Hello,

We sell tin figures to adult collectors and want a wind-up robot for the range: a tin robot on two legs that shuffles forward across a table when its spring is wound. We expect to sell 20,000 a year. It is a mid-priced product. Cost matters, but it must look and feel like a classic tin toy.

It has to stand 130 mm tall, because it shares a shelf with figures of that height. With the arms hanging it may take up no more than 70 mm across and 50 mm front to back, and that includes mid-stride. Please keep it under 120 g without the key.

The owner winds it with a loose key, three turns clockwise, and sets it down. On a smooth, dry tabletop one winding should carry it at least 100 mm forward. It should take at least five seconds over that, because a robot that darts off looks wrong. It must not roll backward between steps. People will keep turning the key until it stops, and that must not break anything.

The arms should turn by hand at the shoulder and stay where they are put. The head can be fixed. There is no light, sound or battery.

The colours are solid red, black, silver and cream. We don't want to see any screws, glue or solder, and the keyhole should not show when the robot stands on the shelf with its arms down.

It lives indoors and nobody will service it, so what you put inside has to last without attention.

How you make it, and who makes it, is up to you.

Regards

## Design

**What the brief means in forces**

The robot weighs about 1 N, so each foot carries about 0.5 N. I allow 0.3 N of drag on the foot that moves forward. The standing foot must hold that by friction: 0.3 / 0.5 = 0.6, which calls for rubber on the table.

**Getting a step out of a rotating spring**

1. **Legs slide instead of swinging.** A leg hung from one pivot at crank height, 76 mm up, tilts about 2.3° for a 3 mm step. Over a 20 mm wheelbase that lifts one wheel 0.8 mm, so the foot would stand on one wheel only. A second link would keep the foot flat, at the price of more pivots. I hang each leg on a steel slider that runs on two 1.5 mm wire rods.

2. **Crank radius 3 mm.** The feet then cover 38 + 6 = 44 mm in mid-stride. A 6 mm crank would need 36 mm over the rod supports. Half of that is 18 mm, and the back wall's inside is only 17.75 mm from the middle. The two cranks are opposed, so one foot goes forward as the other goes back.

3. **The upper rod carries.** It lies 2 to 8 mm above the crank pin, which keeps the tipping moment from the pin small. The lower rod floats in a slot, so the two cannot fight. I estimate 0.6 N at the pin for 0.3 N at the foot when greased, and 1.2 N dry.

4. **One-way wheels.** Each foot has two acetal wheels with 18 ratchet teeth, gravity pawls and rubber tyres 6 mm across. The foot pushed rearward locks, and the body advances. One tooth is π × 6 / 18 = 1.05 mm at the tread, the most that a step can lose apart from play.

**A spring that fits between the legs**

5. **Mainspring 5 × 0.2 mm, about 416 mm in ten coils.** Its rate is 206,000 × 5 × 0.2³ / 12 / 416 × 2π ≈ 10 N mm a turn. Half a turn stays in it when the toy has run down. Fully wound I take 39 N mm, because the coils stiffen as they close. Stress is 6 × 39 / (5 × 0.2²) = 1,170 MPa, so it is hardened spring strip.

6. **Gearing 6 to 1 to the cranks.** A brass wheel of 48 teeth drives a zinc pinion of 8. The crank gets 39 / 6 = 6.5 N mm. The standing foot feels the same 0.3 N, so both pins work at once, and the worst step takes 2 × 0.6 × 3 = 3.6 N mm. Three key turns give 18 crank turns.

7. **Winding.** A spring-steel click with two arms drops into six windows of the main wheel. It slips under the key and drives when the key is released. The coils lie solid after about 3.5 turns, and the spring's end loop on its post then stops the key. I estimate that one click arm holds twice the solid spring's torque. A slip clutch would be safer, but the model has none; whether it can be left out stays open.

**Five seconds, not one**

8. **A rocking pallet as brake.** A fan is the other choice. At the escape wheel's 390 rpm a fan of 7 mm radius has a tip speed of 0.29 m/s, and the air's push on it is negligible against 1.4 N mm. So a six-point star rocks a weighted zinc pallet, whose inertia sets the pace. A flat pallet of 2.5 mm would let the wound crank run at about 130 rpm, which is too fast. Its upper half is therefore 6.9 mm thick, for 2.23 times the inertia. I estimate 130 / √2.23 = 87 rpm at the crank when wound, falling to 33.

**A tin skin without screws**

9. **Tinplate 0.25 mm, closed by tabs.** The robot has roughly 270 cm² of sheet: 27,000 × 0.25 × 0.00785 = 53 g. At 0.4 mm it would gain 32 g and break the mass limit. Only the torso floor, the soles and the eye rings are 0.3 mm. Solder would burn the lacquer. Where fingers cannot reach inside, the lips carry hooks and stand 60° open; pressing a lip shut swings its hooks into slots. Each piece has one colour, so colours change at seams.

10. **Arms on rubber.** Each 2 mm shoulder rod carries a rubber spacer, squeezed from 3.25 to 2.9 mm between its collar and the wall. An arm of about 4 g held out level needs about 1 N mm. An E-clip holds the rod inside, and an aluminium tube guides both rods.

11. **Keyhole behind the right arm.** The arm swings aside for winding. The arbor is 2.5 mm square wire that ends inside the body.

**How each family is made at 20,000 a year**

- Tin skin, arms, legs, feet: stamped or drawn in dies. Features are bends, tabs and shallow embosses.
- Motor plates and sliders: stamped from 0.5 mm steel, with flanges for stiffness.
- Main wheel, click, cranks and pawls: stamped from strip or sheet. The mainspring is coiled from hard strip; arbor and shoulder tube are sawn.
- Spring core, crank gear, pallet, key: die-cast zinc. Core and gear are cast on their shafts, so nothing in the train is a press fit.
- Wheels, escape wheel, arbor bush: moulded acetal. Hands: moulded ABS.
- Rods, axles, spindles, rivets, crankshaft: headed from wire.
- Tyres and spacers: moulded rubber.
- Bought: two E-clips DIN 6799-1.5 and one rivet for the spring's loop.
- There are no cables, boards or hoses.

**Assembly, from the spring outward**

1. Cast core and gear on their shafts, rivet the spring's loop, and stake the pins in the cranks.
2. Put main wheel, click and bush on the arbor, and hook on the spring.
3. Rivet the spindles in the spring plate. Lay in the train, oil it, close the key plate, and stake on the cranks.
4. Fit wheels and pawls to the soles, and close legs and feet.
5. Tab the motor to the torso floor. Pass each leg up through the floor, leaning out 14°. Grease and fit the guide rods and the shoulder tube. Test the walk here, while everything is open.
6. Join torso front and back, slide the motor in from below, and close the floor.
7. Close each arm on the bench with its rod and hand, and add the spacer. Push in the arms, and set their clips through the open top.
8. Build the head on neck and deck, set it on the torso, and press the deck's lips shut.

Folded tabs do not survive much reopening, so the motor's oil and grease cannot be renewed.

**Check against the brief**

- Height 130 mm: met, 130.0.
- Width under 70 mm: met, 63.6 over the arms.
- Depth under 50 mm: met, 41 standing and 44 in mid-stride.
- Under 120 g: the sheet-area estimate is 92 g and a tally by piece is nearer 103 g. Both pass; to be weighed.
- Loose key, three turns clockwise: met. Seen from the robot's right, the spring winds clockwise, with room for about 3.5 turns.
- 100 mm a winding: to be tested. At half the worst drag about one of the spring's 3.5 turns is left unspent, so 2.5 turns × 6 × (12 − 2.1) = 148.5 mm before gear losses. If every step met the worst drag, only about 1.4 turns would be spent, and the robot would stop short at 83 mm. For 100 mm a step may take (3.5 − 1.7) × 10 / 6 = 3 N mm at most; the slider bushes named below must secure that, or a stronger spring.
- Five seconds: to be tested. I estimate 16 s for a full run-down. The first 100 mm takes about ten crank turns, or 100 / 12 = 8.3 if the ratchets lose nothing. At a steady 87 rpm the 8.3 turns take 8.3 / 87 × 60 = 5.7 s. With a flat pallet, at 130 rpm, they would take only 3.8 s.
- No rolling back: missed, taken strictly; how far a foot rolls is to be tested. The ratchet teeth allow up to 1.05 mm, plus play. No ratchet catches without some of this, so I ask the buyer whether a foot may roll back that far.
- Winding to the stop: to be tested. There is no clutch, so a strong hand loads the loop and its post. What they and the spring's hook can bear has to be worked out; if it is too little, a clutch must go in.
- Arms stay put: to be tested.
- No screws, glue or solder: met.
- Keyhole hidden: missed at a slant. The arm covers it from the side, but some of it shows through the 3.5 mm gap between arm and body. A red tinplate shutter must hang over the hole from a rivet in the side wall, to be pushed aside for the key. Its rivet and stops have to be worked out, so that it stays on and still falls back by itself: with only 0.05 mm of play on each face, lacquer could hold up a shutter of 0.3 g.
- Colours: met on the shelf. From below the acetal wheels show white, so they must be moulded in cream. The window's stud is nickel-plated, which gives it the silver colour. The eyes are plated like it, since bare brass would be a fifth colour.
- No attention needed: missed. Dry rods would double the worst step to 7.2 N mm, more than the 6.5 that the wound spring gives. Acetal bushes must carry the sliders on their upper rods, so that they can run without grease. The sliders' flanges reach only 1.6 mm past the middle of the rod, and a bush with a 0.5 mm wall would leave 0.3 mm of steel. Wider flanges have to be worked out that still pass the 5.2 mm leg openings in the torso floor; then the bushes' dry drag has to be measured.
- Cost: not costed. The many dies and folded tabs have to be priced for 20,000 a year.

There are two more weak spots. There is no stop lever, so the owner must hold the legs while winding; I ask the buyer whether that will do, or a lever must be added. A dusty or polished table may also give less than the 0.6 of friction that the worst step needs. The tyres' grip has to be measured there, and softer rubber or less drag must make up any lack.

**Open points, not yet in the model that follows**

- Slider bushes, keyhole shutter and cream wheels: these hold up its release, as do the sums on the winding stop and the buyer's answers on rolling back and holding the legs.

design.py (build123d, millimetres) builds the pieces and their assembly, and ends with product, the parts list, where each made piece names the folder of its shop programs. Its other words: bodies: what moves as one, the first standing still; joins: how the copies of a body hold; joints: a tree, each at 0 in the pose drawn; loops: pins that close a linkage; couples: gears, screws, belts and cables; followers: pushed along until they touch; rolls: how it runs on the floor; springs: their two ends; order: each copy with the way it comes from, and how far; show: about six seconds of the product at work; along: threaded on before the wire is fixed; beside: lies by the product; pushed: stays until it is moved on; limbs: a latch, tab or flap that bends as part of its piece; yearly: how many are made in a year; spec: the ratings, loads, sizes and flows of such a product; turn: leaves its place by turning. Part 1 of 2:

FILE: design.py
"""A tinplate wind-up walker. It faces -y; its left side is +x."""
import functools
from math import acos, atan2, copysign, cos, degrees, hypot, pi, radians, sin, sqrt, tan

from build123d import *


# ---- Sheet and tabs
TIN = 0.25
FOLD = 0.15  # inside radius of lips and tabs
LAP = 0.05  # play between a lip and the wall that it laps
SNUG = 0.01  # play under a folded tab
TAB_W, TAB_L = 2.5, 1.5
SLOT_L, SLOT_W = 2.8, 0.5
TUCK_L, CLINCH_L, TUCK_W = 0.8, 0.7, 0.9  # hooks on the lips, their clinched ends, and the slots that they swing into
LIP_AJAR = 60  # a hooked lip leaves the die this far open, and is pressed shut at assembly
STEEL, STEEL_FOLD, TANG_SLOT_W = 0.5, 0.25, 0.8  # motor plates and sliders

# ---- Feet
SOLE_Z, SOLE_T = 1.1, 0.3  # top of the sole
FOOT_W, FOOT_L, FOOT_H, FOOT_CORNER, FOOT_EDGE = 19.4, 38, 6.4, 3.4, 1.9
FOOT_BAND, FOOT_DRAFT = 1, 5
FOOT_Y = -2.2
FOOT_TAB_Y = 11
WHEEL_D, WHEEL_BASE, WHEEL_W, WHEEL_HUB = 6, 20, 10.2, 4
TYRE_W, MOULD_DRAFT = 4, 0.6
TYRE_BORE = 3.6  # stretched on; the bore is drawn as moulded and the tread as fitted
RATCHET_TEETH, RATCHET_D, RATCHET_ROOT, RATCHET_FACE = 18, 5.2, 4.5, 73
WHEEL_NOSE, GATE_ROOM = 3.4, 0.6  # the wheel's plain end stops short of the sole's ear, to leave room for the stub of its gate
EAR_GAP, EAR_TOP, EAR_MARGIN = 10.6, 5.9, 1.6  # the sole's bearing ears
PAWL_Y, PAWL_Z, PAWL_W, PAWL_REACH, PAWL_DROP, PAWL_CURL = 5, 4.4, 2.6, 4.2, 1, 285
PAWL_LIFT = 27  # degrees, until it meets the top of the foot
PAWL_KNUCKLE, PAWL_BRIDGE = 2.2, 2.2  # light knuckles and a broad blade, so that it falls freely
WIRE, WIRE_HOLE, WIRE_PLAY = 1.5, 1.55, 1.65  # axles, guide rods and studs
WIRE_HEAD = (2.6, 0.5)
PINCH_T, PINCH_L, PINCH_GAP = 0.75, 1.5, 0.1  # a wire's tail is pinched flat from the sides, so that no load runs along it
TAIL_D, TAIL_BORE, TAIL_HOLE, FLARE_D, FLARE_T = 2, 1.3, 2.05, 3, 0.3  # hollow tails, rolled over against a shoulder

# ---- Legs
LEG_X, LEG_Z = 16, SOLE_Z + FOOT_H
LEG_W, LEG_D, LEG_H = 7.2, 24.6, 37.7
LEG_FLAT, LEG_BEVEL, LEG_FOLD = 14, 28, 0.5  # width of the outer face, angle of its bevels
LEG_LIP, LEG_LIP_TAPER = 1.9, 3
LEG_TAB_W, LEG_TAB_Z = 3, (5.8, 31)
ANKLE_TAB_Y = 4
HIP_W, HIP_TAB_Z = 15, (42.5, 47.5)  # the leg plate's tongue
TOE_W, TOE_TAB_W, TOE_Z = 12, 5, LEG_H - STEEL - SNUG - TIN  # the slider's toe spans the top of the leg
PRONG_L, PRONG_Y = 18, 6.8  # the slider's flanges run on down inside the leg

# ---- Torso; heights are taken from the top of its floor
TORSO_Z, TORSO_W, TORSO_H = 46, 42, 50
BACK_Y, BEVEL, TORSO_FOLD = 18, 6.5, 0.6
CREASE_Y, CREASE_H, CREASE_FOLD = -22.5, 29, 1
BELLY_LEAN, CHEST_LEAN = 9.5, 17
FRONT_LIP, BELLY_TAB, CHEST_TAB = 1.6, 14.5, 11  # tabs: from the crease
FLOOR_LIP_W, FLOOR_LIP, FLOOR_TAB_X = 23, 1.4, 8
FLOOR_T, SIDE_TAB_Y = 0.3, -13  # the side walls' tabs are folded under the floor
DECK_LIP, DECK_TAB_Y = 0.9, -3  # the deck is a pressing of its own, and its front lip laps the chest
HATCH, HATCH_H = (19, 22.4, 0.4, 0.4), 34  # pressed panels: width, height, corner, rise
LOUVRE, LOUVRE_X, LOUVRE_H, LOUVRE_PITCH, LOUVRES = (6, 0.4, 0.15, 0.3), 6.8, 14.2, 1.55, 5
GRILLE, GRILLE_DOWN = (19.8, 4.8, 0.3, 0.3), 13.3
BUCKLE, BELT_DOWN = (11, 8.2, 1, 0.4), 22.3
DIAL, DIAL_X = (5.6, 5.6, 2.8, 0.3), 15
WINDOW_W, WINDOW_H, WINDOW_DOWN = 26.5, 9.2, 5.1
WINDOW_RECESS = (22.6, 5.4, 0.3, 0.7)  # width, height, corner, depth
WINDOW_STUD = (2.4, 0.6)
LEG_OPENING, LEG_OPENING_X = (5.2, 29, 0.5), 14.4
KEY_HOLE = 6  # behind the right arm

# ---- Head; heights are taken from the top of its floor
NECK_D, NECK_H, NECK_EDGE, NECK_TAB_X = 13.4, 4.25, 0.9, 4
HEAD_Z = TORSO_Z + TORSO_H + TIN + NECK_H + TIN
HEAD_W, HEAD_H, HEAD_FOLD = 22.5, 26.25, 0.6
FACE_Y, FACE_H, HEAD_BACK_Y = -14, 25.4, 13
LID_Y, LID_FRONT_LIP, LID_REAR_LIP, HEAD_LIP = -11.8, 1.9, 0.9, 2.6
BROW_TAB_X, BROW_TAB_W = 4.8, 3
HEAD_TAB_Z, CHIN_LIP, CHIN_TUCK = (6.2, 20.8), 0.65, 0.5
CAP_D, CAP_TOP, CAP_H, CAP_EDGE, CAP_BAND = 11, 9.4, 2.75, 0.9, 0.5
EAR_Y, EAR_Z, EAR_D, EAR_H = -0.7, 14, 8.6, 0.7
VENT, VENT_Z, VENT_PITCH = (0.4, 2, 0.15, 0.3), 4, 1.6  # three pressed grooves under each ear
EYE_X, EYE_Z, EYE_RING_D, EYE_RING_T, EYE_HEAD = 6.5, 18, 6, 0.3, (3, 0.5)
NOSE_Z, NOSE_L, NOSE_H, NOSE_SLOPE, NOSE_WING = 9.4, 10, 1.9, 6, 60
NOSE_TIP_W, NOSE_ROOT_W = 1.7, 0.9
MOUTH_Z, MOUTH_W, MOUTH_H, MOUTH_RISE, MOUTH_OPENING = 4.1, 14, 3.2, 0.8, (12.8, 4.4)

# ---- Arms; x runs backward and y upward from the shoulder, z outward from the arm plate
SHOULDER_Y, SHOULDER_Z, SHOULDER_SWING = -1, 90.5, 30
ROD_D, ROD_HOLE, ROD_L, ROD_COLLAR = 2, 2.1, 19.5, (4, 0.6)
CLIP_D, CLIP_BORE, CLIP_T, CLIP_MOUTH = 4, 1.5, 0.4, 1.3  # DIN 6799 E-clip 1.5 and its groove
SPACER_D, ARM_GAP = 4, 3.5
SPACER_L = 3.25  # rubber, squeezed a tenth between collar and wall and drawn at its free length
TUBE_D, TUBE_WALL, TUBE_L = 3, 0.4, TORSO_W - 2 * (TIN + CLIP_T + 0.15)  # guides both rods and props the side walls apart
ARM_X = TORSO_W / 2 + ARM_GAP
ARM_ROWS = [  # front edge x, y; rear edge x, y; height
    (-6.0, 3.3, 4.0, 7.5, 7.2),  # top of the shoulder pad
    (-5.4, 0.5, 5.3, 4.7, 7.3),
    (-3.9, -2.0, 5.6, 1.8, 6.6),  # under the pad
    (-3.0, -8.5, 8.4, -4.8, 6.8),
    (-2.7, -18.5, 12.6, -15.0, 7.0),
    (-2.7, -22.3, 15.2, -22.3, 7.1),  # elbow
    (-3.1, -24.5, 14.0, -27.3, 7.0),
    (-4.5, -26.2, 8.0, -32.3, 6.7),
    (-7.3, -28.2, 2.3, -36.2, 6.3),
    (-10.0, -30.7, -0.6, -38.5, 6.2),  # cuff
]
ARM_END_R, ARM_WALL_H, ARM_CROWN = 2.2, 2, 0.36  # crown: share of the width that each corner takes
ARM_LIP, ARM_LIP_R, ARM_RIM = 1.6, 0.4, 0.45
ARM_TABS = [(0, 2.75), (1, 3.25), (0, 7.7), (1, 7.6)]  # edge (front 0, rear 1), row
HAND_T, WRIST_D, WRIST_L = 1.3, 3.2, 3.2
HAND_OUTLINE = [(2.2, 1.4), (7.4, 8.2, 0.6), (14.4, 4.2, 0.6), (13.6, 2.4, 0.5), (10.5, 3)]
HAND_THROAT = 7
HAND_ROOT, HAND_PEGS, PEG_L, HAND_POST = (5.6, 5, 3.5), (-2.4, -5), 0.5, 4  # inside the cuff

# ---- Motor; x runs backward and y upward from the arbor, z along the shafts to the robot's left
ARBOR_Z, PLATE_GAP, END_PLAY = 62, 15, 0.15
PLATE_TOP, BRIDGE_TOP, BRIDGE_BOTTOM = 33.5, 31.75, -13.75
TOP_BRIDGE_X, BRIDGE_W, BRIDGE_TANG_X, FLOOR_TANG_Y = 4, 11, 3.2, 9.5
PLATE_WINDOW, PLATE_WINDOW_AT = (7.5, 14, 2), (7.5, 21)  # for oiling
MODULE, MAIN_TEETH, CRANK_TEETH, PINION_TEETH = 0.5, 48, 36, 8
SHIFT, PINION_D, BACKLASH = 0.4, 5.25, 0.05
CRANK_Y = MODULE * (MAIN_TEETH + PINION_TEETH) / 2
ESCAPE_ANGLE, PALLET_SPAN = 155, 7
ESCAPE_X = MODULE * (CRANK_TEETH + PINION_TEETH) / 2 * cos(radians(ESCAPE_ANGLE))
ESCAPE_Y = CRANK_Y + MODULE * (CRANK_TEETH + PINION_TEETH) / 2 * sin(radians(ESCAPE_ANGLE))
SPRING_T, SPRING_W, SPRING_COILS, SPRING_FOLD, WIND_TURNS = 0.2, 5, 10, 0.9, 3
SPRING_PRELOAD = 180  # degrees of wind that friction leaves in the spring when the toy has run down
HOOK_ANGLE, HOOK_L, NOTCH_Y = 105, 0.5, 1.9  # the spring's inner hook, and the floor of its notch in the core
LOOP_R, LOOP_ANGLE, LOOP_TAIL, LOOP_RIVET = 1.6, 50, 3.6, (2.6, 0.9)  # its outer end is a loop, shut by a solid rivet of 1.5
CAGE_R, CAGE_LUG_W, CAGE_ANGLES = 10.05, 4.5, (50, 150, 250)
COIL_R = CAGE_R - SPRING_T / 2 - LAP
ANCHOR_X, ANCHOR_Y = COIL_R + LOOP_R, -10.5  # the post in the loop stands in both plates
ARBOR_TURN = -90
CORE_D = 7  # the coils close on it before the fourth turn
PIVOT_D, SEAT_D, SQUARE = 3, 5, 2.5
STAKE_W, STAKE_H = 1.2, 0.3  # lugs that are staked up behind the click
CORE_FROM, SPRING_FROM, ARBOR_START, ARBOR_END, SHAFT_END = 1.6, 2.1, 6.3, -16, 9
SHAFT_SHOULDER, LEAD_IN = PLATE_GAP / 2 - END_PLAY, 0.3
MAIN_T, HUB_D, HUB_RISE, MAIN_WINDOWS, MAIN_WINDOW = 1, 7.4, 0.2, 6, (5.5, 9, 36)  # window: radii and angle
SEAT_FROM = CORE_FROM - MAIN_T - 2 * LAP
CLICK_T, CLICK_FOLD, CLICK_R, CLICK_W, CLICK_L, CLICK_RAMP, CLICK_DIP = 0.3, 1.2, 7, 2.4, 6.2, 2, 22
CLICK_FROM = SEAT_FROM - CLICK_T
BUSH_D, JOURNAL_D, BUSH_TOP = 6, 5, CLICK_FROM - STAKE_H
GEAR_W, PINION_W, CRANK_GEAR_FROM, WHEEL_HUB_D = 1, 3, -1.7, 3.14
STAR_TEETH, STAR_D, STAR_ROOT, STAR_W, STAR_FROM, ESCAPE_PINION_W = 6, 9.6, 5.6, 3.5, -6.3, 2.8
PALLET_T, PALLET_SWELL = 2.5, (1.4, 3)  # its upper half swells on both faces; its inertia holds the crank to about 87 rpm when fully wound
PALLET_FROM, STAR_TO = STAR_FROM + (STAR_W - PALLET_T) / 2, STAR_FROM + STAR_W + ESCAPE_PINION_W
PALLET_HALF = [(0, -1.8), (3, -2.5, 0.6), (2.65, -4.35, 0.3), (5.8, -3.8, 0.6), (6.9, -1, 2), (6.9, 6.9, 6.5), (0, 6.9)]
SPINDLE_D, SPINDLE_BODY, SPINDLE_END, SPINDLE_POINT, RUN = 1.5, 2.8, -9.5, 1, 0.1
CRANKSHAFT_D, CRANK_SQUARE, CRANK_T, CRANK_R, CRANK_END_R = 1.8, 1.3, 0.8, 3, 2.2
CRANK_FROM = PLATE_GAP / 2 + STEEL + END_PLAY
PIN_D, PIN_L, PIN_SINK = 2, 4.8, 0.3
GUIDE_X, GUIDE_Y, GUIDE_MARGIN = 15, (-10, 19), 1.6  # guide rods: from the middle, heights, metal beside them
GUIDE_EAR, GUIDE_RIM = (8, 4), 1.5  # the plates' ears: width at root and tip; the flange between them
SLIDER_W, OVERTRAVEL, GUIDE_FLOAT = 22, 0.5, 0.6
SLIDER_WINDOW, SLIDER_WINDOW_AT = (4.5, 12, 1.5), (6, 12.5)
LEG_TILT = 14  # a leg leans out so far to pass arbor and crank pin on its way in
SLIDER_TONGUE = LEG_Z + TOE_Z + STEEL + STEEL_FOLD - ARBOR_Z
GUIDE_SPAN = SLIDER_W + 2 * (CRANK_R + OVERTRAVEL)
SLIDER_X = LEG_X - LEG_W / 2 + TIN
KEY_SOCKET, KEY_DEPTH, KEY_NOSE, KEY_STEM = 2.85, 7, 5.4, 3.6  # fits the 2.5 square of the arbor
KEY_MOUTH, KEY_CONE = 4.4, 70
KEY_SHANK, KEY_LOBE, KEY_EYE, KEY_T = 25, 11, 5, 1.5


# ======== Sketches and sheet-metal features
def polar(r, angle):
    return r * cos(radians(angle)), r * sin(radians(angle))


def outline(plane, corners):
    """A sketch of a polygon whose corners are (x, y) or (x, y, radius)."""
    with BuildSketch(plane) as sketch:
        Polygon(*[c[:2] for c in corners], align=None)
        for x, y, r in (c for c in corners if len(c) == 3):
            fillet(sketch.vertices().sort_by_distance((x, y, 0))[0], r)
    return sketch.sketch


def oblong(plane, width, height, r=0.0):
    with BuildSketch(plane) as sketch:
        if r * 2 >= min(width, height):
            Circle(r)
        elif r:
            RectangleRounded(width, height, r)
        else:
            Rectangle(width, height)
    return sketch.sketch


def both_sides(half):
    """The corners of one half, followed by their mirror images across the y axis."""
    return half + [(-c[0], *c[1:]) for c in reversed(half) if c[0]]


def on(plane, x=0.0, y=0.0, turn=0.0):
    """The same plane with another origin, turned about its normal."""
    return Plane(plane.location * Location((x, y, 0), (0, 0, turn)))


def setback(angle, t=TIN, r=FOLD):
    """From the outer corner of a bend to where its radius starts."""
    return (r + t) * tan(radians(abs(angle)) / 2)


def flat(plane, corners, t=TIN):
    extrude(outline(plane, corners), t, dir=plane.z_dir)


def pierce(plane, width, height, r=0.0, depth=1.0):
    extrude(oblong(plane, width, height, r), depth, both=True, mode=Mode.SUBTRACT)


def hole(plane, d, depth=1.0):
    pierce(plane, d, d, d / 2, depth)


def strip(edge, width, length, t=TIN, r=0.0):
    """A flat that starts at an edge and runs along its y, with rounded corners at the tip."""
    flat(edge, both_sides([(width / 2, 0), (width / 2, length, r) if r else (width / 2, length)]), t)
    return on(edge, y=length)


def bend(edge, width, angle, t=TIN, r=FOLD):
    """Bends the sheet at an edge, toward its normal if the angle is positive, and gives the edge at which the next flat starts."""
    centre = Vector(0, 0, t + r if angle > 0 else -r)
    section = outline(Plane(edge.origin, edge.x_dir, -edge.y_dir), both_sides([(width / 2, 0), (width / 2, t)]))
    revolve(section, Axis(edge.from_local_coords(centre), edge.x_dir * (1 if angle > 0 else -1)), abs(angle))
    return Plane(edge.location * Location(centre, (angle, 0, 0)) * Location(-centre))


def tab(edge, through, angle, folded, width=TAB_W, length=TAB_L, t=TIN, r=FOLD):
    """A tab that is folded over a face `through` beyond the edge; until it is fitted it is straight."""
    stub, tip = max(through + SNUG - r, 0), min(width, length) * 0.4
    if not folded:
        return strip(edge, width, stub + radians(abs(angle)) * (r + t / 2) + length, t, tip)
    if stub:
        edge = strip(edge, width, stub, t)
    return strip(bend(edge, width, angle, t, r), width, length, t, tip)


def lip(edge, width, depth, angle, folded=True, tucks=(), t=TIN, clinched=False):
    """A lip that laps over a wall. With hooks it stands ajar until it is fitted; closing it swings them into the wall's slots, where they may be clinched."""
    run, turn, ajar = depth - setback(angle, t), copysign(90, angle), 0 if folded or not tucks else LIP_AJAR
    rim = strip(bend(edge, width, angle - copysign(ajar, angle), t), width, run + radians(ajar) * (FOLD + t / 2), t, min(run * 0.7, 1.5))
    for x in tucks:
        hook = bend(on(rim, x), TAB_W, turn, t)
        if clinched:
            tab(hook, TIN - LAP, turn, folded, length=CLINCH_L, t=t)
        else:
            strip(hook, TAB_W, TUCK_L, t, 0.4 * TUCK_L)


def tuck(depth, t=TIN):
    """From the end of a wall to the middle of the slot for a lip of that depth."""
    return depth + FOLD - t - SNUG + TUCK_W / 2


def emboss(plane, width, height, r, rise, t=TIN):
    """A pressed boss with 45 degree walls; the sizes are those of its top."""
    for lift, mode in ((t, Mode.ADD), (0, Mode.SUBTRACT)):
        extrude(oblong(plane.offset(lift), width + 2 * rise, height + 2 * rise, r + rise), rise, taper=45, mode=mode)


def rim_tabs(diameter, folded):
    """Two tabs on the rim of a drawn cup, folded inward under the sheet that it stands on."""
    r, drop, sweep = diameter / 2, TIN + SNUG, degrees(2 * TAB_W / diameter)
    bent = [(r, 0), (r, -drop - TIN, FOLD + TIN), (r - TIN - TAB_L, -drop - TIN), (r - TIN - TAB_L, -drop), (r - TIN, -drop, FOLD), (r - TIN, 0)]
    straight = [(r, 0), (r, -drop - TAB_L), (r - TIN, -drop - TAB_L), (r - TIN, 0)]
    for angle in (90, 270):
        revolve(outline(Plane.XZ.rotated((0, 0, angle - sweep / 2)), bent if folded else straight), Axis.Z, sweep)


def rim_slots(plane, diameter):
    for side in (1, -1):
        pierce(on(plane, y=side * (diameter / 2 - TIN * 0.8)), SLOT_L, SLOT_W + 0.2)


def ring(outside, bore, length):
    with BuildPart() as part:
        with BuildSketch():
            Circle(outside / 2)
            Circle(bore / 2, mode=Mode.SUBTRACT)
        extrude(amount=length)
    return part.part


def rivet(d, grip, head, upset):
    """A headed pin, head on z = 0, whose tail is upset after fitting."""
    tail_d, tail_h = 1.5 * d, 0.3 * d
    tail = [(d / 2, -grip), (tail_d / 2, -grip), (tail_d / 2, -grip - tail_h, tail_h / 2), (0, -grip - tail_h)]
    if not upset:
        end = -grip - tail_h * (tail_d / d) ** 2
        tail = [(d / 2, end, d / 8), (0, end)]
    with BuildPart() as part:
        revolve(outline(Plane.XZ, [(0, head[1]), (head[0] / 2, head[1], head[1] * 0.7), (head[0] / 2, 0), (d / 2, 0), *tail]), Axis.Z)
    return part.part


def pinched_wire(span, pinched):
    """A headed wire, head on z = 0, whose tail is pinched flat beyond the span after fitting."""
    r, neck, (head_d, head_h) = WIRE / 2, -span - PINCH_GAP, WIRE_HEAD
    tail = [(r, neck), (0, neck)] if pinched else [(r, neck - PINCH_L, LEAD_IN), (0, neck - PINCH_L)]
    with BuildPart() as part:
        revolve(outline(Plane.XZ, [(0, head_h), (head_d / 2, head_h, head_h * 0.7), (head_d / 2, 0), (r, 0), *tail]), Axis.Z)
        if pinched:
            with BuildSketch(Plane.XY.offset(neck)):
                SlotCenterToCenter(pi * (WIRE ** 2 - PINCH_T ** 2) / 4 / PINCH_T, PINCH_T, rotation=90)
            extrude(amount=-PINCH_L)
    return part.part


def hollow_tail(shoulder, grip, rolled):
    """The half section of a hollow tail that rises from a shoulder and is rolled over a sheet, from its root to the axis."""
    r, bore, face = TAIL_D / 2, TAIL_BORE / 2, shoulder + grip
    if rolled:
        end = [(r, face), (FLARE_D / 2, face), (FLARE_D / 2, face + FLARE_T, FLARE_T / 2), (bore, face + FLARE_T, FLARE_T / 2)]
    else:
        tip = face + FLARE_T * (FLARE_D ** 2 - TAIL_BORE ** 2) / (TAIL_D ** 2 - TAIL_BORE ** 2)
        end = [(r, tip), (bore, tip)]
    return [(r, shoulder), *end, (bore, shoulder), (0, shoulder)]


def drafted(d, start, end):
    """The half section of a moulded hub that is d across at its root."""
    return [(0, start), (d / 2, start), (d / 2 - abs(end - start) * tan(radians(MOULD_DRAFT)), end), (0, end)]


def running_bore(start, end):
    """The half section of a moulded bore for a spindle: narrowest at z = 0, with a lead-in at its upper end."""
    r, slope = (SPINDLE_D + RUN) / 2, tan(radians(MOULD_DRAFT))
    mouth = r + slope * end
    return outline(Plane.XZ, [(0, start), (r - slope * start, start), (r, 0), (mouth, end - LEAD_IN / 2), (mouth + LEAD_IN / 2, end), (0, end)])


def gear(plane, teeth, shift, tip_d, phase):
    """A sketch of involute teeth, 20 degrees, with one tooth at the angle `phase`."""
    pressure = radians(20)
    base, root, tip = MODULE * teeth / 2 * cos(pressure), MODULE * (teeth / 2 - 1.25 + shift), tip_d / 2

    def half(r):
        roll = acos(min(1, base / r))
        return degrees((pi / 2 + 2 * shift * tan(pressure) - BACKLASH / MODULE) / teeth + tan(pressure) - pressure - tan(roll) + roll)

    low, pitch = max(base, root), 360 / teeth
    with BuildLine() as tooth:
        for side in (-1, 1):
            ThreePointArc(*[polar(r, side * half(r)) for r in (low, (low + tip) / 2, tip)])
            if root < low:
                Line(polar(root, side * half(root)), polar(low, side * half(low)))
        Line(polar(tip, -half(tip)), polar(tip, half(tip)))
        Line(polar(root, half(root)), polar(root, pitch - half(root)))
    with BuildSketch(plane) as sketch:
        make_face([edge.rotate(Axis.Z, phase + k * pitch) for k in range(teeth) for edge in tooth.edges()])
    return sketch.sketch


def wheel_teeth(plane, teeth, phase):
    return gear(plane, teeth, -SHIFT, MODULE * (teeth + 2 - 2 * SHIFT), phase)


def pinion_teeth(plane, gap_toward):
    return gear(plane, PINION_TEETH, SHIFT, PINION_D, gap_toward + 180 / PINION_TEETH)


# ======== Torso
def front_plane(lean):
    """The outer face of belly or chest: origin on the crease, y upward, normal inward."""
    return Plane((0, CREASE_Y, CREASE_H), (-1, 0, 0), (0, *polar(1, lean)))


BELLY, CHEST = front_plane(BELLY_LEAN), front_plane(-CHEST_LEAN)
WAIST_Y = CREASE_Y + CREASE_H * tan(radians(BELLY_LEAN))
COLLAR_Y = CREASE_Y + (TORSO_H - CREASE_H) * tan(radians(CHEST_LEAN))
LAPPED = LAP - FOLD  # from the face of a wall to where the bend of a lip starts
WINDOW_TAB_X = WINDOW_W / 2 + FOLD + TIN / 2
ARBOR_H = ARBOR_Z - TORSO_Z
BACK_INSIDE = Plane((0, BACK_Y - TIN, 0), (-1, 0, 0), (0, 1, 0))
BELLY_INSIDE = Plane(BELLY.offset(TIN).origin, (1, 0, 0), -BELLY.z_dir)
BACK_RELIEF = [(on(BACK_INSIDE, y=HATCH_H), HATCH),
               *[(on(BACK_INSIDE, x, LOUVRE_H + k * LOUVRE_PITCH), LOUVRE) for x in (LOUVRE_X, -LOUVRE_X) for k in range(LOUVRES)]]
BELLY_RELIEF = [(on(BELLY_INSIDE, y=-GRILLE_DOWN), GRILLE), (on(BELLY_INSIDE, y=-BELT_DOWN), BUCKLE),
                *[(on(BELLY_INSIDE, x, -BELT_DOWN), DIAL) for x in (DIAL_X, -DIAL_X)]]


def torso_plan(front_y):
    """Half the outline of deck or floor, up to where the lips start."""
    x, y, bevel = TORSO_W / 2 + LAPPED, BACK_Y + LAPPED, BEVEL + LAPPED * (2 - sqrt(2))
    return [(0, front_y), (x, front_y), (x, y - bevel), (x - bevel, y), (0, y)]


def make_torso_back(folded=True, embossed=True):
    back, side = Plane.XZ.offset(-BACK_Y), Plane.YZ.offset(TORSO_W / 2 - TIN)
    short, inside = setback(45, r=TORSO_FOLD), TIN + LAP
    with BuildPart() as part:
        half = TORSO_W / 2 - BEVEL - short
        flat(back, [(0, 0), (half, 0), (half, TORSO_H), (0, TORSO_H)])
        bevel = bend(on(back, half, TORSO_H / 2, -90), TORSO_H, 45, r=TORSO_FOLD)
        bevel_w = BEVEL * sqrt(2) - 2 * short
        bend(strip(bevel, TORSO_H, bevel_w), TORSO_H, 45, r=TORSO_FOLD)
        rear = BACK_Y - BEVEL - short
        flat(side, [(rear, 0), (rear, TORSO_H), (COLLAR_Y + inside, TORSO_H), (CREASE_Y + inside, CREASE_H, CREASE_FOLD), (WAIST_Y + inside, 0)])
        tab(on(side, SIDE_TAB_Y, 0, 180), FLOOR_T, -90, folded)
        # Slots for the tabs of front, floor and deck
        for face, along in ((BELLY, -BELLY_TAB), (CHEST, CHEST_TAB)):
            with Locations(on(face, -TORSO_W / 2, along).offset(TIN + tuck(FRONT_LIP))):
                Box(2, SLOT_L, TUCK_W, mode=Mode.SUBTRACT)
        pierce(on(back, FLOOR_TAB_X, tuck(FLOOR_LIP, FLOOR_T)), SLOT_L, TUCK_W)
        pierce(on(side, DECK_TAB_Y, TORSO_H - tuck(DECK_LIP)), SLOT_L, TUCK_W)
        pierce(on(bevel, tuck(DECK_LIP) - TORSO_H / 2, bevel_w / 2), TUCK_W, SLOT_L)
        hole(on(side, SHOULDER_Y, SHOULDER_Z - TORSO_Z), ROD_HOLE)
        mirror(about=Plane.YZ)
        hole(on(Plane.YZ.offset(-TORSO_W / 2), 0, ARBOR_H), KEY_HOLE)
        for place, sizes in BACK_RELIEF if embossed else ():
            emboss(place, *sizes)
    return part.part


def make_torso_front(folded=True, embossed=True):
    half, turn = TORSO_W / 2 + LAPPED, BELLY_LEAN + CHEST_LEAN
    short = setback(turn, r=CREASE_FOLD)
    belly_l, chest_l = CREASE_H / cos(radians(BELLY_LEAN)), (TORSO_H - CREASE_H) / cos(radians(CHEST_LEAN))
    with BuildPart() as part:
        crease = strip(on(BELLY, y=-belly_l), 2 * half, belly_l - short)
        strip(bend(crease, 2 * half, turn, r=CREASE_FOLD), 2 * half, chest_l - short)
        for side in (1, -1):
            for face, length, tab_at in ((BELLY, -belly_l, -BELLY_TAB), (CHEST, chest_l, CHEST_TAB)):
                lip(on(face, side * half, length / 2, -90 * side), abs(length) - 1.2, FRONT_LIP, 90, folded, [side * (length / 2 - tab_at)], clinched=True)
            pierce(on(BELLY, side * FLOOR_TAB_X, tuck(FLOOR_LIP, FLOOR_T) - belly_l), SLOT_L, TUCK_W)
            pierce(on(BELLY, side * WINDOW_TAB_X, -WINDOW_DOWN), SLOT_W, SLOT_L)
        width, height, corner, depth = WINDOW_RECESS
        pierce(on(BELLY, y=-WINDOW_DOWN), width + 2 * depth + 0.2, height + 2 * depth + 0.2, corner + depth)
        for place, sizes in BELLY_RELIEF if embossed else ():
            emboss(place, *sizes)
    return part.part


def make_window(folded=True, embossed=True):
    with BuildPart() as part:
        extrude(oblong(Plane.XY, WINDOW_W, WINDOW_H, 0.4), TIN)
        for side in (1, -1):
            tab(bend(on(Plane.XY, side * WINDOW_W / 2, 0, -90 * side), TAB_W, 90), TIN - FOLD, -90, folded)
        if embossed:
            emboss(Plane.XY, *WINDOW_RECESS)
            hole(Plane.XY, WIRE_HOLE, 2)
    return part.part


def make_window_stud(upset=True):
    return rivet(WIRE, TIN, WINDOW_STUD, upset)


def make_deck(folded=True):
    front = COLLAR_Y - LAP + FOLD * tan(radians(90 - CHEST_LEAN) / 2)
    plan = torso_plan(front)
    (x, side_end), (back_end, y) = plan[2], plan[3]
    side_start = front + FRONT_LIP + 0.4
    with BuildPart() as part:
        flat(Plane.XY, both_sides(plan))
        lip(on(Plane.XY, 0, front, 180), 2 * x - 0.4, DECK_LIP, CHEST_LEAN - 90)
        lip(on(Plane.XY, 0, y), 2 * back_end - 0.6, DECK_LIP, -90)
        for side in (1, -1):
            middle = (side_start + side_end - 0.3) / 2
            lip(on(Plane.XY, side * x, middle, -90 * side), side_end - 0.3 - side_start, DECK_LIP, -90, folded, [side * (middle - DECK_TAB_Y)])
            lip(on(Plane.XY, side * (x + back_end) / 2, (y + side_end) / 2, -45 * side), hypot(x - back_end, y - side_end) - 0.6, DECK_LIP, -90, folded, [0])
        rim_slots(Plane.XY, NECK_D)
    return part.part


def make_torso_floor(folded=True):
    floor = Plane.XY.offset(-FLOOR_T)
    plan = torso_plan(WAIST_Y - LAP + FOLD * tan(radians(90 - BELLY_LEAN) / 2))
    with BuildPart() as part:
        flat(floor, both_sides(plan), FLOOR_T)
        lip(on(floor, *plan[0], 180), FLOOR_LIP_W, FLOOR_LIP, 90 - BELLY_LEAN, folded, (-FLOOR_TAB_X, FLOOR_TAB_X), FLOOR_T)
        lip(on(floor, *plan[-1]), FLOOR_LIP_W, FLOOR_LIP, 90, folded, (-FLOOR_TAB_X, FLOOR_TAB_X), FLOOR_T)
        for side in (1, -1):
            pierce(on(floor, side * LEG_OPENING_X), *LEG_OPENING)
            pierce(on(floor, side * TORSO_W / 2, SIDE_TAB_Y), 2 * (TIN + FOLD), SLOT_L)
            for y in (FLOOR_TANG_Y, -FLOOR_TANG_Y):
                pierce(on(floor, side * (PLATE_GAP + STEEL) / 2, y), TANG_SLOT_W, SLOT_L)
    return part.part


# ======== Head
FACE = Plane((0, FACE_Y, 0), (-1, 0, 0), (0, 1, 0))
NOSE_RIDGE = Plane(Location((0, 0, NOSE_H - TIN), (-NOSE_SLOPE, 0, 0)))
VENTS_Y = [EAR_Y + k * VENT_PITCH for k in (-1, 0, 1)]
NOSE_SLOTS = (-FOLD - TIN / 2, NOSE_L * cos(radians(NOSE_SLOPE)) + FOLD + TIN / 2)


def make_head_wall(folded=True, embossed=True):
    short = setback(90, r=HEAD_FOLD)
    half, top, rear = HEAD_W / 2 - short, FACE_H - setback(90), HEAD_BACK_Y - TIN - SNUG
    side = Plane.YZ.offset(HEAD_W / 2 - TIN)
    with BuildPart() as part:
        flat(FACE, [(0, 0), (-half, 0), (-half, top), (0, top)])
        bend(on(FACE, -half, top / 2, 90), top, 90, r=HEAD_FOLD)
        flat(side, [(FACE_Y + short, 0), (rear - 0.3, 0), (rear, 0.3), (rear, HEAD_H), (LID_Y + 0.5, HEAD_H), (LID_Y + 0.5, top), (FACE_Y + short, top)])
        for z in HEAD_TAB_Z:
            tab(on(side, rear, z, -90), TIN + SNUG, -90, folded, length=1)
        hole(on(FACE, -EYE_X, EYE_Z), WIRE_HOLE)
        if embossed:
            emboss(on(side, EAR_Y, EAR_Z), EAR_D, EAR_D, EAR_D / 2, EAR_H)
            for y in VENTS_Y:
                emboss(Plane((HEAD_W / 2, y, VENT_Z), (0, -1, 0), (-1, 0, 0)), *VENT)
        mirror(about=Plane.YZ)
        # The brow, whose two tongues hook into the lid
        brow = strip(bend(on(FACE, y=top), 2 * half - 0.2, 90), 2 * half - 0.2, LID_Y - LAP - FACE_Y - setback(90))
        for x in (BROW_TAB_X, -BROW_TAB_X):
            strip(on(brow, x), BROW_TAB_W, TAB_L, r=0.6)
        pierce(on(FACE, y=MOUTH_Z), *MOUTH_OPENING)
        pierce(on(FACE, y=MOUTH_Z), MOUTH_W + SLOT_W - TIN, SLOT_L - 0.2)
        pierce(on(FACE, y=tuck(CHIN_LIP)), SLOT_L, TUCK_W)
        for y, width in zip(NOSE_SLOTS, (NOSE_TIP_W, NOSE_ROOT_W)):
            pierce(on(FACE, y=NOSE_Z + y), width + 0.1, SLOT_W)
    return part.part


def make_head_back(folded=True):
    floor, back = Plane.XY.offset(-TIN), Plane.XZ.offset(-HEAD_BACK_Y)
    half, front, rear = HEAD_W / 2 + LAPPED, FACE_Y - LAPPED, HEAD_BACK_Y - setback(90)
    with BuildPart() as part:
        flat(floor, both_sides([(half, front, HEAD_FOLD), (half, rear)]))
        strip(bend(on(floor, y=rear), 2 * half, 90), 2 * half, HEAD_H - FOLD, r=0.3)
        pierce(floor, 2 * NECK_TAB_X, TAB_W + 1)
        for side in (1, -1):
            lip(on(floor, side * half, (LID_Y + rear) / 2, -90 * side), rear - LID_Y - 0.8, HEAD_LIP, 90)
            tab(bend(on(floor, side * NECK_TAB_X, 0, 90 * side), TAB_W, -90), TIN - FOLD, 90, folded)
            pierce(on(back, side * BROW_TAB_X, HEAD_H - tuck(LID_REAR_LIP)), SLOT_L, TUCK_W)
            for z in HEAD_TAB_Z:
                pierce(on(back, side * half, z), 2 * (TIN + LAP), SLOT_L)
        # The chin tab is folded up, and its tip is pushed into a slot that is taller than the tip is long
        chin, run = on(floor, 0, front, 180), CHIN_LIP - setback(90)
        if folded:
            chin = strip(bend(chin, TAB_W, 90), TAB_W, run)
        else:
            chin = strip(chin, TAB_W, run + pi / 2 * (FOLD + TIN / 2))
        tab(chin, 0, 90, folded, length=CHIN_TUCK)
    return part.part


def make_head_lid(folded=True):
    half, front, rear = HEAD_W / 2 + LAPPED, LID_Y + setback(90), HEAD_BACK_Y + LAPPED
    with BuildPart() as part:
        flat(Plane.XY, both_sides([(half, front), (half, rear)]))
        lip(on(Plane.XY, 0, front, 180), HEAD_W - 1, LID_FRONT_LIP, -90)
        lip(on(Plane.XY, 0, rear), 2 * half - 0.4, LID_REAR_LIP, -90, folded, (-BROW_TAB_X, BROW_TAB_X))
        for side in (1, -1):
            lip(on(Plane.XY, side * half, (front + rear) / 2, -90 * side), rear - front - 0.4, HEAD_LIP, -90)
            pierce(on(Plane.XZ.offset(-LID_Y), side * BROW_TAB_X, FACE_H - HEAD_H - TIN - SNUG + SLOT_W / 2), BROW_TAB_W + 0.2, SLOT_W)
        rim_slots(Plane.XY, CAP_D)
    return part.part


def cap_form(wall=0.0):
    lean = atan2((CAP_D - CAP_TOP) / 2, CAP_H - CAP_BAND)
    top, waist = (CAP_TOP / 2 - wall * tan(pi / 4 - lean / 2), CAP_H - wall), (CAP_D / 2 - wall, CAP_BAND - wall * tan(lean / 2))
    return outline(Plane.XZ, [(0, 0), (waist[0], 0), (*waist, CAP_EDGE - wall), (*top, CAP_EDGE - wall), (0, top[1])])


def neck_form(wall=0.0):
    return outline(Plane.XZ, [(0, 0), (NECK_D / 2 - wall, 0), (NECK_D / 2 - wall, NECK_H - wall, NECK_EDGE - wall), (0, NECK_H - wall)])


def make_cap(folded=True):
    with BuildPart() as part:
        revolve(cap_form(), Axis.Z)
        revolve(cap_form(TIN), Axis.Z, mode=Mode.SUBTRACT)
        rim_tabs(CAP_D, folded)
    return part.part


NECK_SLOT_X = NECK_TAB_X - FOLD - TIN / 2


def make_neck(folded=True):
    with BuildPart() as part:
        revolve(neck_form(), Axis.Z)
        revolve(neck_form(TIN), Axis.Z, mode=Mode.SUBTRACT)
        rim_tabs(NECK_D, folded)
        for side in (1, -1):
            pierce(on(Plane.XY.offset(NECK_H), side * NECK_SLOT_X), SLOT_W, SLOT_L)
    return part.part


def make_nose(folded=True):
    splay = degrees(atan2((NOSE_TIP_W - NOSE_ROOT_W) / 2, NOSE_L))
    with BuildPart() as part:
        flat(NOSE_RIDGE, both_sides([(NOSE_TIP_W / 2, 0), (NOSE_ROOT_W / 2, NOSE_L)]))
        for side in (1, -1):
            wing = bend(on(NOSE_RIDGE, side * (NOSE_TIP_W + NOSE_ROOT_W) / 4, NOSE_L / 2, side * (splay - 90)), NOSE_L - 0.2, -NOSE_WING)
            ends = (0.1 - NOSE_L / 2, NOSE_L / 2 - 0.1)
            flat(wing, [(ends[0], 0), (ends[1], 0), *[(x, -on(wing, x).origin.Z / wing.y_dir.Z) for x in reversed(ends)]])
        for edge, width, angle in ((on(NOSE_RIDGE, turn=180), NOSE_TIP_W, 90 + NOSE_SLOPE), (on(NOSE_RIDGE, y=NOSE_L), NOSE_ROOT_W, 90 - NOSE_SLOPE)):
            leg = bend(edge, width - 0.1, -angle)
            tab(leg, leg.origin.Z + TIN, 90, folded, width - 0.1, 1)
    return part.part


def make_mouth(folded=True):
    bar, half = Plane.XY.offset(MOUTH_RISE - TIN), MOUTH_W / 2 - setback(90)
    with BuildPart() as part:
        extrude(oblong(bar, 2 * half, MOUTH_H), TIN)
        for side in (1, -1):
            leg = strip(bend(on(bar, side * half, 0, -90 * side), MOUTH_H, -90), MOUTH_H, MOUTH_RISE - setback(90))
            tab(leg, TIN, 90, folded)
    return part.part


def make_eye_ring():
    return ring(EYE_RING_D, WIRE_HOLE, EYE_RING_T)


def make_eye(upset=True):
    return rivet(WIRE, EYE_RING_T + TIN, EYE_HEAD, upset)


# ======== Arms
ARM_SKIRT = -2.5  # the drawn wall runs on to here, and the tabs are trimmed from it
CUFF = ARM_ROWS[-1]
WRIST = on(Plane.XY, (CUFF[0] + CUFF[2]) / 2, (CUFF[1] + CUFF[3]) / 2, degrees(atan2(CUFF[3] - CUFF[1], CUFF[2] - CUFF[0])) - 90)
HAND_Z = TIN + HAND_ROOT[2] / 2
ARM_STEPS = [(hypot(b[0] - a[0], b[1] - a[1]) + hypot(b[2] - a[2], b[3] - a[3])) / 2 for a, b in zip(ARM_ROWS, ARM_ROWS[1:])]


def arm_row(s):
    """The row at the distance s down the arm, on curves that never overshoot the given rows."""
    rates = [[(v - u) / h for u, v in zip(a, b)] for a, b, h in zip(ARM_ROWS, ARM_ROWS[1:], ARM_STEPS)]
    slopes = [rates[0], *([2 * p * q / (p + q) if p * q > 0 else 0 for p, q in zip(a, b)] for a, b in zip(rates, rates[1:])), rates[-1]]
    k = 0
    while k < len(ARM_STEPS) - 1 and s > ARM_STEPS[k]:
        s, k = s - ARM_STEPS[k], k + 1
    h, t = ARM_STEPS[k], s / ARM_STEPS[k]
    return [(1 + 2 * t) * (1 - t) ** 2 * a + t * (1 - t) ** 2 * h * p + t * t * (3 - 2 * t) * b + t * t * (t - 1) * h * q
            for a, b, p, q in zip(ARM_ROWS[k], ARM_ROWS[k + 1], slopes[k], slopes[k + 1])]


def arm_edge(edge, s):
    """A plane on the front or rear edge of the arm, with its y pointing outward."""
    (x0, y0), (x, y), (x1, y1) = (arm_row(s + step)[2 * edge:2 * edge + 2] for step in (-0.3, 0, 0.3))
    return on(Plane.XY, x, y, degrees(atan2(y1 - y0, x1 - x0)) + 180 * (1 - edge))


def arm_stations(wall):
    """Front point, rear point, height and corner width of each section, `wall` inside the skin."""
    length, r, count = sum(ARM_STEPS), ARM_END_R, 30
    ends = [(r - (r - wall) * cos(a), r - (r - wall) * sin(a)) for a in map(radians, (0, 22, 45, 68))]
    middle = [(r + (length - 2 * r) * k / count, wall) for k in range(count + 1)]
    for s, inset in ends + middle + [(length - s, inset) for s, inset in reversed(ends)]:
        front, rear = arm_edge(0, s), arm_edge(1, s)
        across = (rear.origin - front.origin).normalized()
        points = [e.origin + across * way * (inset - wall + wall / abs(across.dot(e.y_dir))) for e, way in ((front, 1), (rear, -1))]
        yield *points, arm_row(s)[4] - inset, ARM_CROWN * (rear.origin - front.origin).length - inset


def arm_section(front, rear, height, corner):
    width, across, ease = (rear - front).length, (rear - front).normalized(), 0.45
    with BuildSketch(Plane(front, across, across.cross(Vector(0, 0, 1)))) as sketch:
        with BuildLine():
            Polyline((0, ARM_WALL_H), (0, ARM_SKIRT), (width, ARM_SKIRT), (width, ARM_WALL_H))
            for x, way in ((0, 1), (width, -1)):
                Bezier((x, ARM_WALL_H), (x, height - ease * (height - ARM_WALL_H)), (x + way * ease * corner, height), (x + way * corner, height))
            Line((corner, height), (width - corner, height))
        make_face()
    return sketch.sketch


@functools.cache
def arm_sections(wall):
    return [arm_section(*station) for station in arm_stations(wall)]


def arm_plan(wall, z):
    """The outline of the arm at its rim."""
    front, rear = list(zip(*arm_stations(wall)))[:2]
    with BuildSketch(Plane.XY.offset(z)) as sketch:
        with BuildLine():
            cuff, top = ([a + (b - a) * k / 6 for k in range(1, 6)] for a, b in ((front[-1], rear[-1]), (rear[0], front[0])))
            Spline(*front, *cuff, *reversed(rear), *top, periodic=True)
        make_face()
    return sketch.sketch


def arm_tab_edges():
    return [arm_edge(edge, sum(ARM_STEPS[:int(row)]) + row % 1 * ARM_STEPS[int(row)]) for edge, row in ARM_TABS]


def arm_trim(tab_end):
    """What is trimmed from the drawn shell: the rim between the tabs, and the notch for the wrist."""
    notch = WRIST_D / 2 + LAP
    with BuildPart() as trim:
        with BuildSketch(Plane.XY.offset(ARM_RIM)):
            Rectangle(100, 100)
            with Locations(*[edge.location for edge in arm_tab_edges()]):
                Rectangle(TAB_W, 2, mode=Mode.SUBTRACT)
        extrude(amount=tab_end - ARM_RIM)
        extrude(oblong(Plane.XY.offset(tab_end), 100, 100), -10)
        across = Plane(WRIST.origin + Vector(0, 0, HAND_Z), WRIST.y_dir, WRIST.x_dir)
        extrude(outline(across, both_sides([(notch, -HAND_Z), (notch, notch, notch - 0.1)])), 1, both=True)
    return trim.part


ARM_TAB_ROOT = FOLD - SNUG
ARM_TAB_END = ARM_TAB_ROOT - pi / 2 * (FOLD + TIN / 2) - TAB_L


@functools.cache
def make_left_arm_shell(folded=True):
    trim = arm_trim(ARM_TAB_ROOT if folded else ARM_TAB_END)
    with BuildPart() as part:
        loft(arm_sections(0))
        loft(arm_sections(TIN), mode=Mode.SUBTRACT)
        add(trim, mode=Mode.SUBTRACT)
        for edge in arm_tab_edges() if folded else ():
            end = part.faces().filter_by(Plane.XY).group_by(Axis.Z)[0].sort_by_distance(edge.origin)[0]
            axis = Axis(end.center() - edge.y_dir * (FOLD + TIN / 2), -edge.x_dir)
            revolve(end, axis, 90)
            extrude(end.rotate(axis, 90), TAB_L, dir=-edge.y_dir)
    return part.part


def arm_plate_form(wall, top=ARM_LIP):
    with BuildPart() as form:
        extrude(arm_plan(wall - LAP - TIN, wall), top - wall, dir=(0, 0, 1))
        fillet(form.faces().sort_by(Axis.Z)[0].edges(), ARM_LIP_R + TIN - wall)
    return form.part


@functools.cache
def make_left_arm_plate():
    room = arm_plate_form(TIN, ARM_LIP + 1)
    with BuildPart() as part:
        extrude(arm_plan(-LAP - TIN, 0), ARM_LIP, dir=(0, 0, 1))
        fillet(part.faces().sort_by(Axis.Z)[0].edges(), ARM_LIP_R + TIN)
        add(room, mode=Mode.SUBTRACT)
        for edge in arm_tab_edges():
            pierce(on(edge, y=1 - TIN - FOLD), SLOT_L + 0.2, 2, depth=2)
        pierce(on(WRIST, 1 - TIN - FOLD), 2, WRIST_D + 0.2, depth=2)
        hole(Plane.XY, TAIL_HOLE)
        for x in HAND_PEGS:
            hole(on(WRIST, x), WIRE)
    return part.part


def other_hand(left):
    with BuildPart() as part:
        add(left)
        mirror(about=Plane.XY, mode=Mode.REPLACE)
    return part.part


def make_right_arm_shell(folded=True):
    return other_hand(make_left_arm_shell() if folded else make_left_arm_shell(False))


def make_right_arm_plate():
    return other_hand(make_left_arm_plate())


def make_hand():
    """Its root is trapped in the cuff: two pegs stand in the arm plate, and a post bears on the shell."""
    length, width, height = HAND_ROOT
    crown = arm_row(sum(ARM_STEPS) - HAND_POST)[4] - TIN - LAP - HAND_Z
    with BuildPart() as part:
        with BuildSketch() as claw:
            add(outline(Plane.XY, HAND_OUTLINE + [(c[0], -c[1], *c[2:]) for c in reversed(HAND_OUTLINE)]))
            x, y = HAND_OUTLINE[-1]
            with Locations((x, 0)):
                Ellipse(x - HAND_THROAT, y, mode=Mode.SUBTRACT)
        extrude(amount=HAND_T / 2, both=True)
        revolve(outline(Plane.XY, [(-1, 0), (-1, WRIST_D / 2), (WRIST_L, WRIST_D / 2, WRIST_D / 2 - 0.3), (WRIST_L, 0)]), Axis.X)
        extrude(oblong(on(Plane.XY, -0.8 - length / 2), length, width, 0.8), height / 2, both=True)
        with Locations(*[(x, 0) for x in HAND_PEGS]):
            Cylinder((WIRE - LAP) / 2, height / 2 + PEG_L, align=(Align.CENTER, Align.CENTER, Align.MAX))
        extrude(oblong(on(Plane.XY, -HAND_POST), WIRE, WIRE, WIRE / 2), crown)
        chamfer(part.faces().group_by(Axis.Z)[0].edges() + part.faces().group_by(Axis.Z)[-1].edges(), 0.15)
    return part.part


def make_shoulder_rod(rolled=True, grooved=True):
    """Its collar bears on the arm plate at z = 0; the groove for the clip sets how far the spacer is squeezed."""
    r, (collar_d, collar_t), wall = ROD_D / 2, ROD_COLLAR, -ARM_GAP - TIN
    with BuildPart() as part:
        revolve(outline(Plane.XZ, [(0, -ROD_L), (r - LEAD_IN, -ROD_L), (r, 2 * LEAD_IN - ROD_L), (r, -collar_t), (collar_d / 2, -collar_t), (collar_d / 2, 0),
                                   *hollow_tail(0, TIN, rolled)]), Axis.Z)
        if grooved:
            with BuildSketch(Plane.XY.offset(wall + LAP)):
                Circle(ROD_D)
                Circle(CLIP_BORE / 2, mode=Mode.SUBTRACT)
            extrude(amount=-CLIP_T - LAP, mode=Mode.SUBTRACT)
    return part.part


def make_clip():
    with BuildPart() as part:
        with BuildSketch():
            Circle(CLIP_D / 2)
            Circle(CLIP_BORE / 2, mode=Mode.SUBTRACT)
            Rectangle(CLIP_D, CLIP_MOUTH, align=(Align.MIN, Align.CENTER), mode=Mode.SUBTRACT)
        extrude(amount=CLIP_T)
    return part.part


def make_spacer():
    return ring(SPACER_D, ROD_D, SPACER_L)


def make_shoulder_tube():
    return ring(TUBE_D, TUBE_D - 2 * TUBE_WALL, TUBE_L)


# ======== Legs and feet; x points outward
HIP_SLOT_Y = HIP_W / 2 + FOLD + TIN / 2


def make_leg_shell(folded=True):
    outer, notch = Plane.YZ.offset(LEG_W / 2 - TIN), TOE_W / 2 + 0.2
    first, second = setback(LEG_BEVEL, r=LEG_FOLD), setback(90 - LEG_BEVEL, r=LEG_FOLD)
    bevel = (LEG_D - LEG_FLAT) / 2 / cos(radians(LEG_BEVEL))
    with BuildPart() as part:
        flat(outer, [(0, 0), (LEG_FLAT / 2 - first, 0), (LEG_FLAT / 2 - first, LEG_H), (notch, LEG_H), (notch, TOE_Z), (0, TOE_Z)])
        edge = bend(on(outer, LEG_FLAT / 2 - first, LEG_H / 2, -90), LEG_H, -LEG_BEVEL, r=LEG_FOLD)
        edge = bend(strip(edge, LEG_H, bevel - first - second), LEG_H, LEG_BEVEL - 90, r=LEG_FOLD)
        edge = strip(edge, LEG_H, edge.origin.X + LEG_W / 2 - TIN - SNUG)
        for z in LEG_TAB_Z:
            tab(on(edge, LEG_H / 2 - z), TIN + SNUG, -90, folded, LEG_TAB_W, 1.2)
        tab(on(outer, ANKLE_TAB_Y, 0, 180), TIN, -90, folded)
        mirror(about=Plane.XZ)
        tab(on(outer, y=TOE_Z), STEEL, -90, folded, TOE_TAB_W)
    return part.part


def make_leg_plate(folded=True):
    plate, half = Plane.YZ.offset(-LEG_W / 2), LEG_D / 2 + LAPPED
    top, gap, run = HIP_TAB_Z[-1] + TAB_W / 2 + 0.5, LEG_TAB_W / 2 + 0.2, LEG_LIP - setback(90)
    low, high = LEG_TAB_Z
    with BuildPart() as part:
        flat(plate, [(0, 0), (half, 0), (half, LEG_H), (HIP_W / 2, LEG_H, 0.4), (HIP_W / 2, top, 0.4), (0, top)])
        for start, end, taper in ((0, low - gap, 0), (low + gap, high - gap, 0), (high + gap, LEG_H, LEG_LIP_TAPER)):
            width = end - start
            edge = bend(on(plate, half, start + width / 2, -90), width, 90)
            shoulder = [(taper - width / 2, run, 1), (-width / 2, 0.2)] if taper else [(-width / 2, run, 0.5)]
            flat(edge, [(-width / 2, 0), (width / 2, 0), (width / 2, run, 0.5), *shoulder])
        for z in LEG_TAB_Z:
            pierce(on(plate, half, z), 2 * (TIN + LAP), 2 * gap)
        for z in HIP_TAB_Z:
            tab(bend(on(plate, HIP_W / 2, z, -90), TAB_W, 90), STEEL - FOLD, 90, folded)
        tab(on(plate, ANKLE_TAB_Y, 0, 180), TIN, 90, folded)
        mirror(about=Plane.XZ)
    return part.part

def make_slider():
    """A channel whose flanges carry the rods and run on down into the leg, where they bear on its bevels."""
    web, half, root = Plane.YZ, SLIDER_W / 2 - STEEL - STEEL_FOLD, STEEL + STEEL_FOLD
    low, high, rod = SLIDER_TONGUE - PRONG_L, GUIDE_Y[1] + 2.5, GUIDE_X - SLIDER_X - root
    bevel = LEG_W - TIN - (SLIDER_W - LEG_FLAT) / 2 * tan(radians(LEG_BEVEL)) - TIN / cos(radians(LEG_BEVEL))
    depth, prong, step = rod + GUIDE_MARGIN, bevel - root - 2 * SNUG, SLIDER_TONGUE - 1
    with BuildPart() as part:
        flat(web, [(0, SLIDER_TONGUE), (PRONG_Y, SLIDER_TONGUE, 0.3), (PRONG_Y, low, 1), (half, low), (half, high), (0, high)], STEEL)
        flange = on(bend(on(web, half, (low + high) / 2, -90), high - low, 90, STEEL, STEEL_FOLD), (low + high) / 2)
        flat(flange, [(-low, 0), (-low, prong, 1), (1 - step, prong), (-step, depth), (-high, depth, 1), (-high, 0)], STEEL)
        # The upper rod carries, just above the crank pin's circle; the lower one floats in a slot. Both are greased.
        hole(on(flange, -GUIDE_Y[1], rod), WIRE + RUN)
        pierce(on(flange, -GUIDE_Y[0], rod), WIRE + RUN + GUIDE_FLOAT, WIRE + RUN, 0.6)
        for z in HIP_TAB_Z:
            pierce(on(web, HIP_SLOT_Y, LEG_Z + z - ARBOR_Z), SLOT_W, SLOT_L)
        pierce(on(web, *SLIDER_WINDOW_AT), *SLIDER_WINDOW)
        mirror(about=Plane.XZ)
        # The toe lies on the leg's outer wall, whose tab is folded over it
        tip = strip(bend(on(web, y=SLIDER_TONGUE, turn=180), TOE_W, 90, STEEL, STEEL_FOLD), TOE_W, LEG_W - TIN - root, STEEL, 0.3)
        pierce(tip, TOE_TAB_W + 0.3, 2 * (TIN + FOLD))
        pierce(web, KEY_HOLE + 2 * CRANK_R, KEY_HOLE, 1)
        with BuildSketch(on(web, y=CRANK_Y)):
            SlotCenterToCenter(2 * CRANK_R + 1, PIN_D + 0.15, rotation=90)
        extrude(amount=STEEL, mode=Mode.SUBTRACT)
    return part.part


def foot_form(wall=0.0):
    """The drawn shape of a foot, `wall` inside its skin."""
    band = FOOT_BAND - wall * tan(radians(FOOT_DRAFT) / 2)
    with BuildPart() as form:
        extrude(oblong(Plane.XY, FOOT_W - 2 * wall, FOOT_L - 2 * wall, FOOT_CORNER - wall), band)
        extrude(form.faces().sort_by(Axis.Z)[-1], FOOT_H - wall - band, taper=FOOT_DRAFT)
        fillet(form.faces().sort_by(Axis.Z)[-1].edges(), FOOT_EDGE - wall)
    return form.part


ANKLE_SLOTS = [(side * (LEG_W - TIN) / 2, y - FOOT_Y) for side in (1, -1) for y in (ANKLE_TAB_Y, -ANKLE_TAB_Y)]


def make_foot(folded=True):
    room = foot_form(TIN)
    with BuildPart() as part:
        extrude(oblong(Plane.XY, FOOT_W, FOOT_L, FOOT_CORNER), FOOT_BAND)
        extrude(part.faces().sort_by(Axis.Z)[-1], FOOT_H - FOOT_BAND, taper=FOOT_DRAFT)
        fillet(part.faces().sort_by(Axis.Z)[-1].edges(), FOOT_EDGE)
        add(room, mode=Mode.SUBTRACT)
        for x, y in ANKLE_SLOTS:
            pierce(on(Plane.XY.offset(FOOT_H), x, y), SLOT_W, SLOT_L)
        for side in (1, -1):
            for y in (FOOT_TAB_Y, -FOOT_TAB_Y):
                tab(Plane((side * FOOT_W / 2, y, 0), (0, side, 0), (-side, 0, 0)), SOLE_T, 90, folded)
    return part.part


def make_sole():
    sole, root = Plane.XY.offset(-SOLE_T), EAR_GAP / 2 + SOLE_T + FOLD
    ear_w = PAWL_Y + 2 * EAR_MARGIN
    with BuildPart() as part:
        extrude(oblong(sole, FOOT_W, FOOT_L, FOOT_CORNER), SOLE_T)
        for wheel in (WHEEL_BASE / 2, -WHEEL_BASE / 2):
            start, end = wheel - WHEEL_D / 2 - 0.4, wheel + PAWL_Y + EAR_MARGIN + 0.5
            pierce(on(sole, y=(start + end) / 2), 2 * root, end - start, 0.3)
            for side in (1, -1):
                strip(bend(on(sole, side * root, wheel + PAWL_Y / 2, 90 * side), ear_w, 90, SOLE_T), ear_w, EAR_TOP - SOLE_Z - FOLD, SOLE_T, 1.2)
            hole(on(Plane.YZ, wheel, WHEEL_D / 2 - SOLE_Z), WIRE_HOLE, root)
            hole(on(Plane.YZ, wheel + PAWL_Y, PAWL_Z - SOLE_Z), WIRE_HOLE, root)
        with GridLocations(FOOT_W, 2 * FOOT_TAB_Y, 2, 2):
            Box(2 * (TIN + FOLD), SLOT_L, 1, mode=Mode.SUBTRACT)
    return part.part


def make_wheel():
    pitch = 360 / RATCHET_TEETH
    teeth = [polar(d / 2, RATCHET_FACE + pitch * (k + share)) for k in range(RATCHET_TEETH) for d, share in ((RATCHET_ROOT, 0), (RATCHET_D, 0), (RATCHET_D, 0.2))]
    end, seat, hub, bore, slope = WHEEL_W / 2, TYRE_W / 2, WHEEL_HUB / 2, WIRE_PLAY / 2, tan(radians(MOULD_DRAFT))
    with BuildPart() as part:
        revolve(outline(Plane.XZ, [(0, GATE_ROOM - end), (WHEEL_NOSE / 2, GATE_ROOM - end), (hub, -seat), (hub, seat), (0, seat)]), Axis.Z)
        extrude(outline(Plane.XY.offset(seat), teeth), end - seat)
        revolve(outline(Plane.XZ, [(0, -end), (bore + slope * (end + seat), -end), (bore, seat), (bore + slope * (end - seat), end), (0, end)]), Axis.Z, mode=Mode.SUBTRACT)
    return part.part


def make_tyre():
    with BuildPart() as part:
        bore = TYRE_BORE / 2
        revolve(outline(Plane.XZ, [(bore, -TYRE_W / 2), (WHEEL_D / 2, -TYRE_W / 2, 0.5), (WHEEL_D / 2, TYRE_W / 2, 0.5), (bore, TYRE_W / 2)]), Axis.Z)
    return part.part


PAWL_BLADE = Plane(Rot(0, 0, PAWL_DROP) * Plane((0, WIRE_PLAY / 2, 0), (0, 0, -1), (0, 1, 0)).location)


def make_pawl():
    """A flap with two curled knuckles about z; its blade points forward and falls on the ratchet."""
    end = WHEEL_W / 2
    with BuildPart() as part:
        flat(PAWL_BLADE, [(end, 0), (end, PAWL_BRIDGE, 0.4), (PAWL_W - end, PAWL_BRIDGE, 0.4), (PAWL_W - end, PAWL_REACH), (-end, PAWL_REACH), (-end, 0)])
        for side in (1, -1):
            strip(bend(on(PAWL_BLADE, side * (end - PAWL_KNUCKLE / 2), turn=180), PAWL_KNUCKLE, -PAWL_CURL, r=WIRE_PLAY / 2), PAWL_KNUCKLE, 0.3)
    return part.part


def make_axle(pinched=True):
    return pinched_wire(EAR_GAP + 2 * SOLE_T, pinched)


# ======== Motor
PLATE_HALF = GUIDE_SPAN / 2 - STEEL_FOLD
TANG = dict(t=STEEL, r=STEEL_FOLD)
BRIDGES = ((TOP_BRIDGE_X, BRIDGE_TOP, 0), (0, BRIDGE_BOTTOM, 180))  # x, y, direction
SPINDLES = [(ESCAPE_X, ESCAPE_Y), (ESCAPE_X, ESCAPE_Y + PALLET_SPAN), (ANCHOR_X, ANCHOR_Y)]  # escape wheel, pallet, mainspring
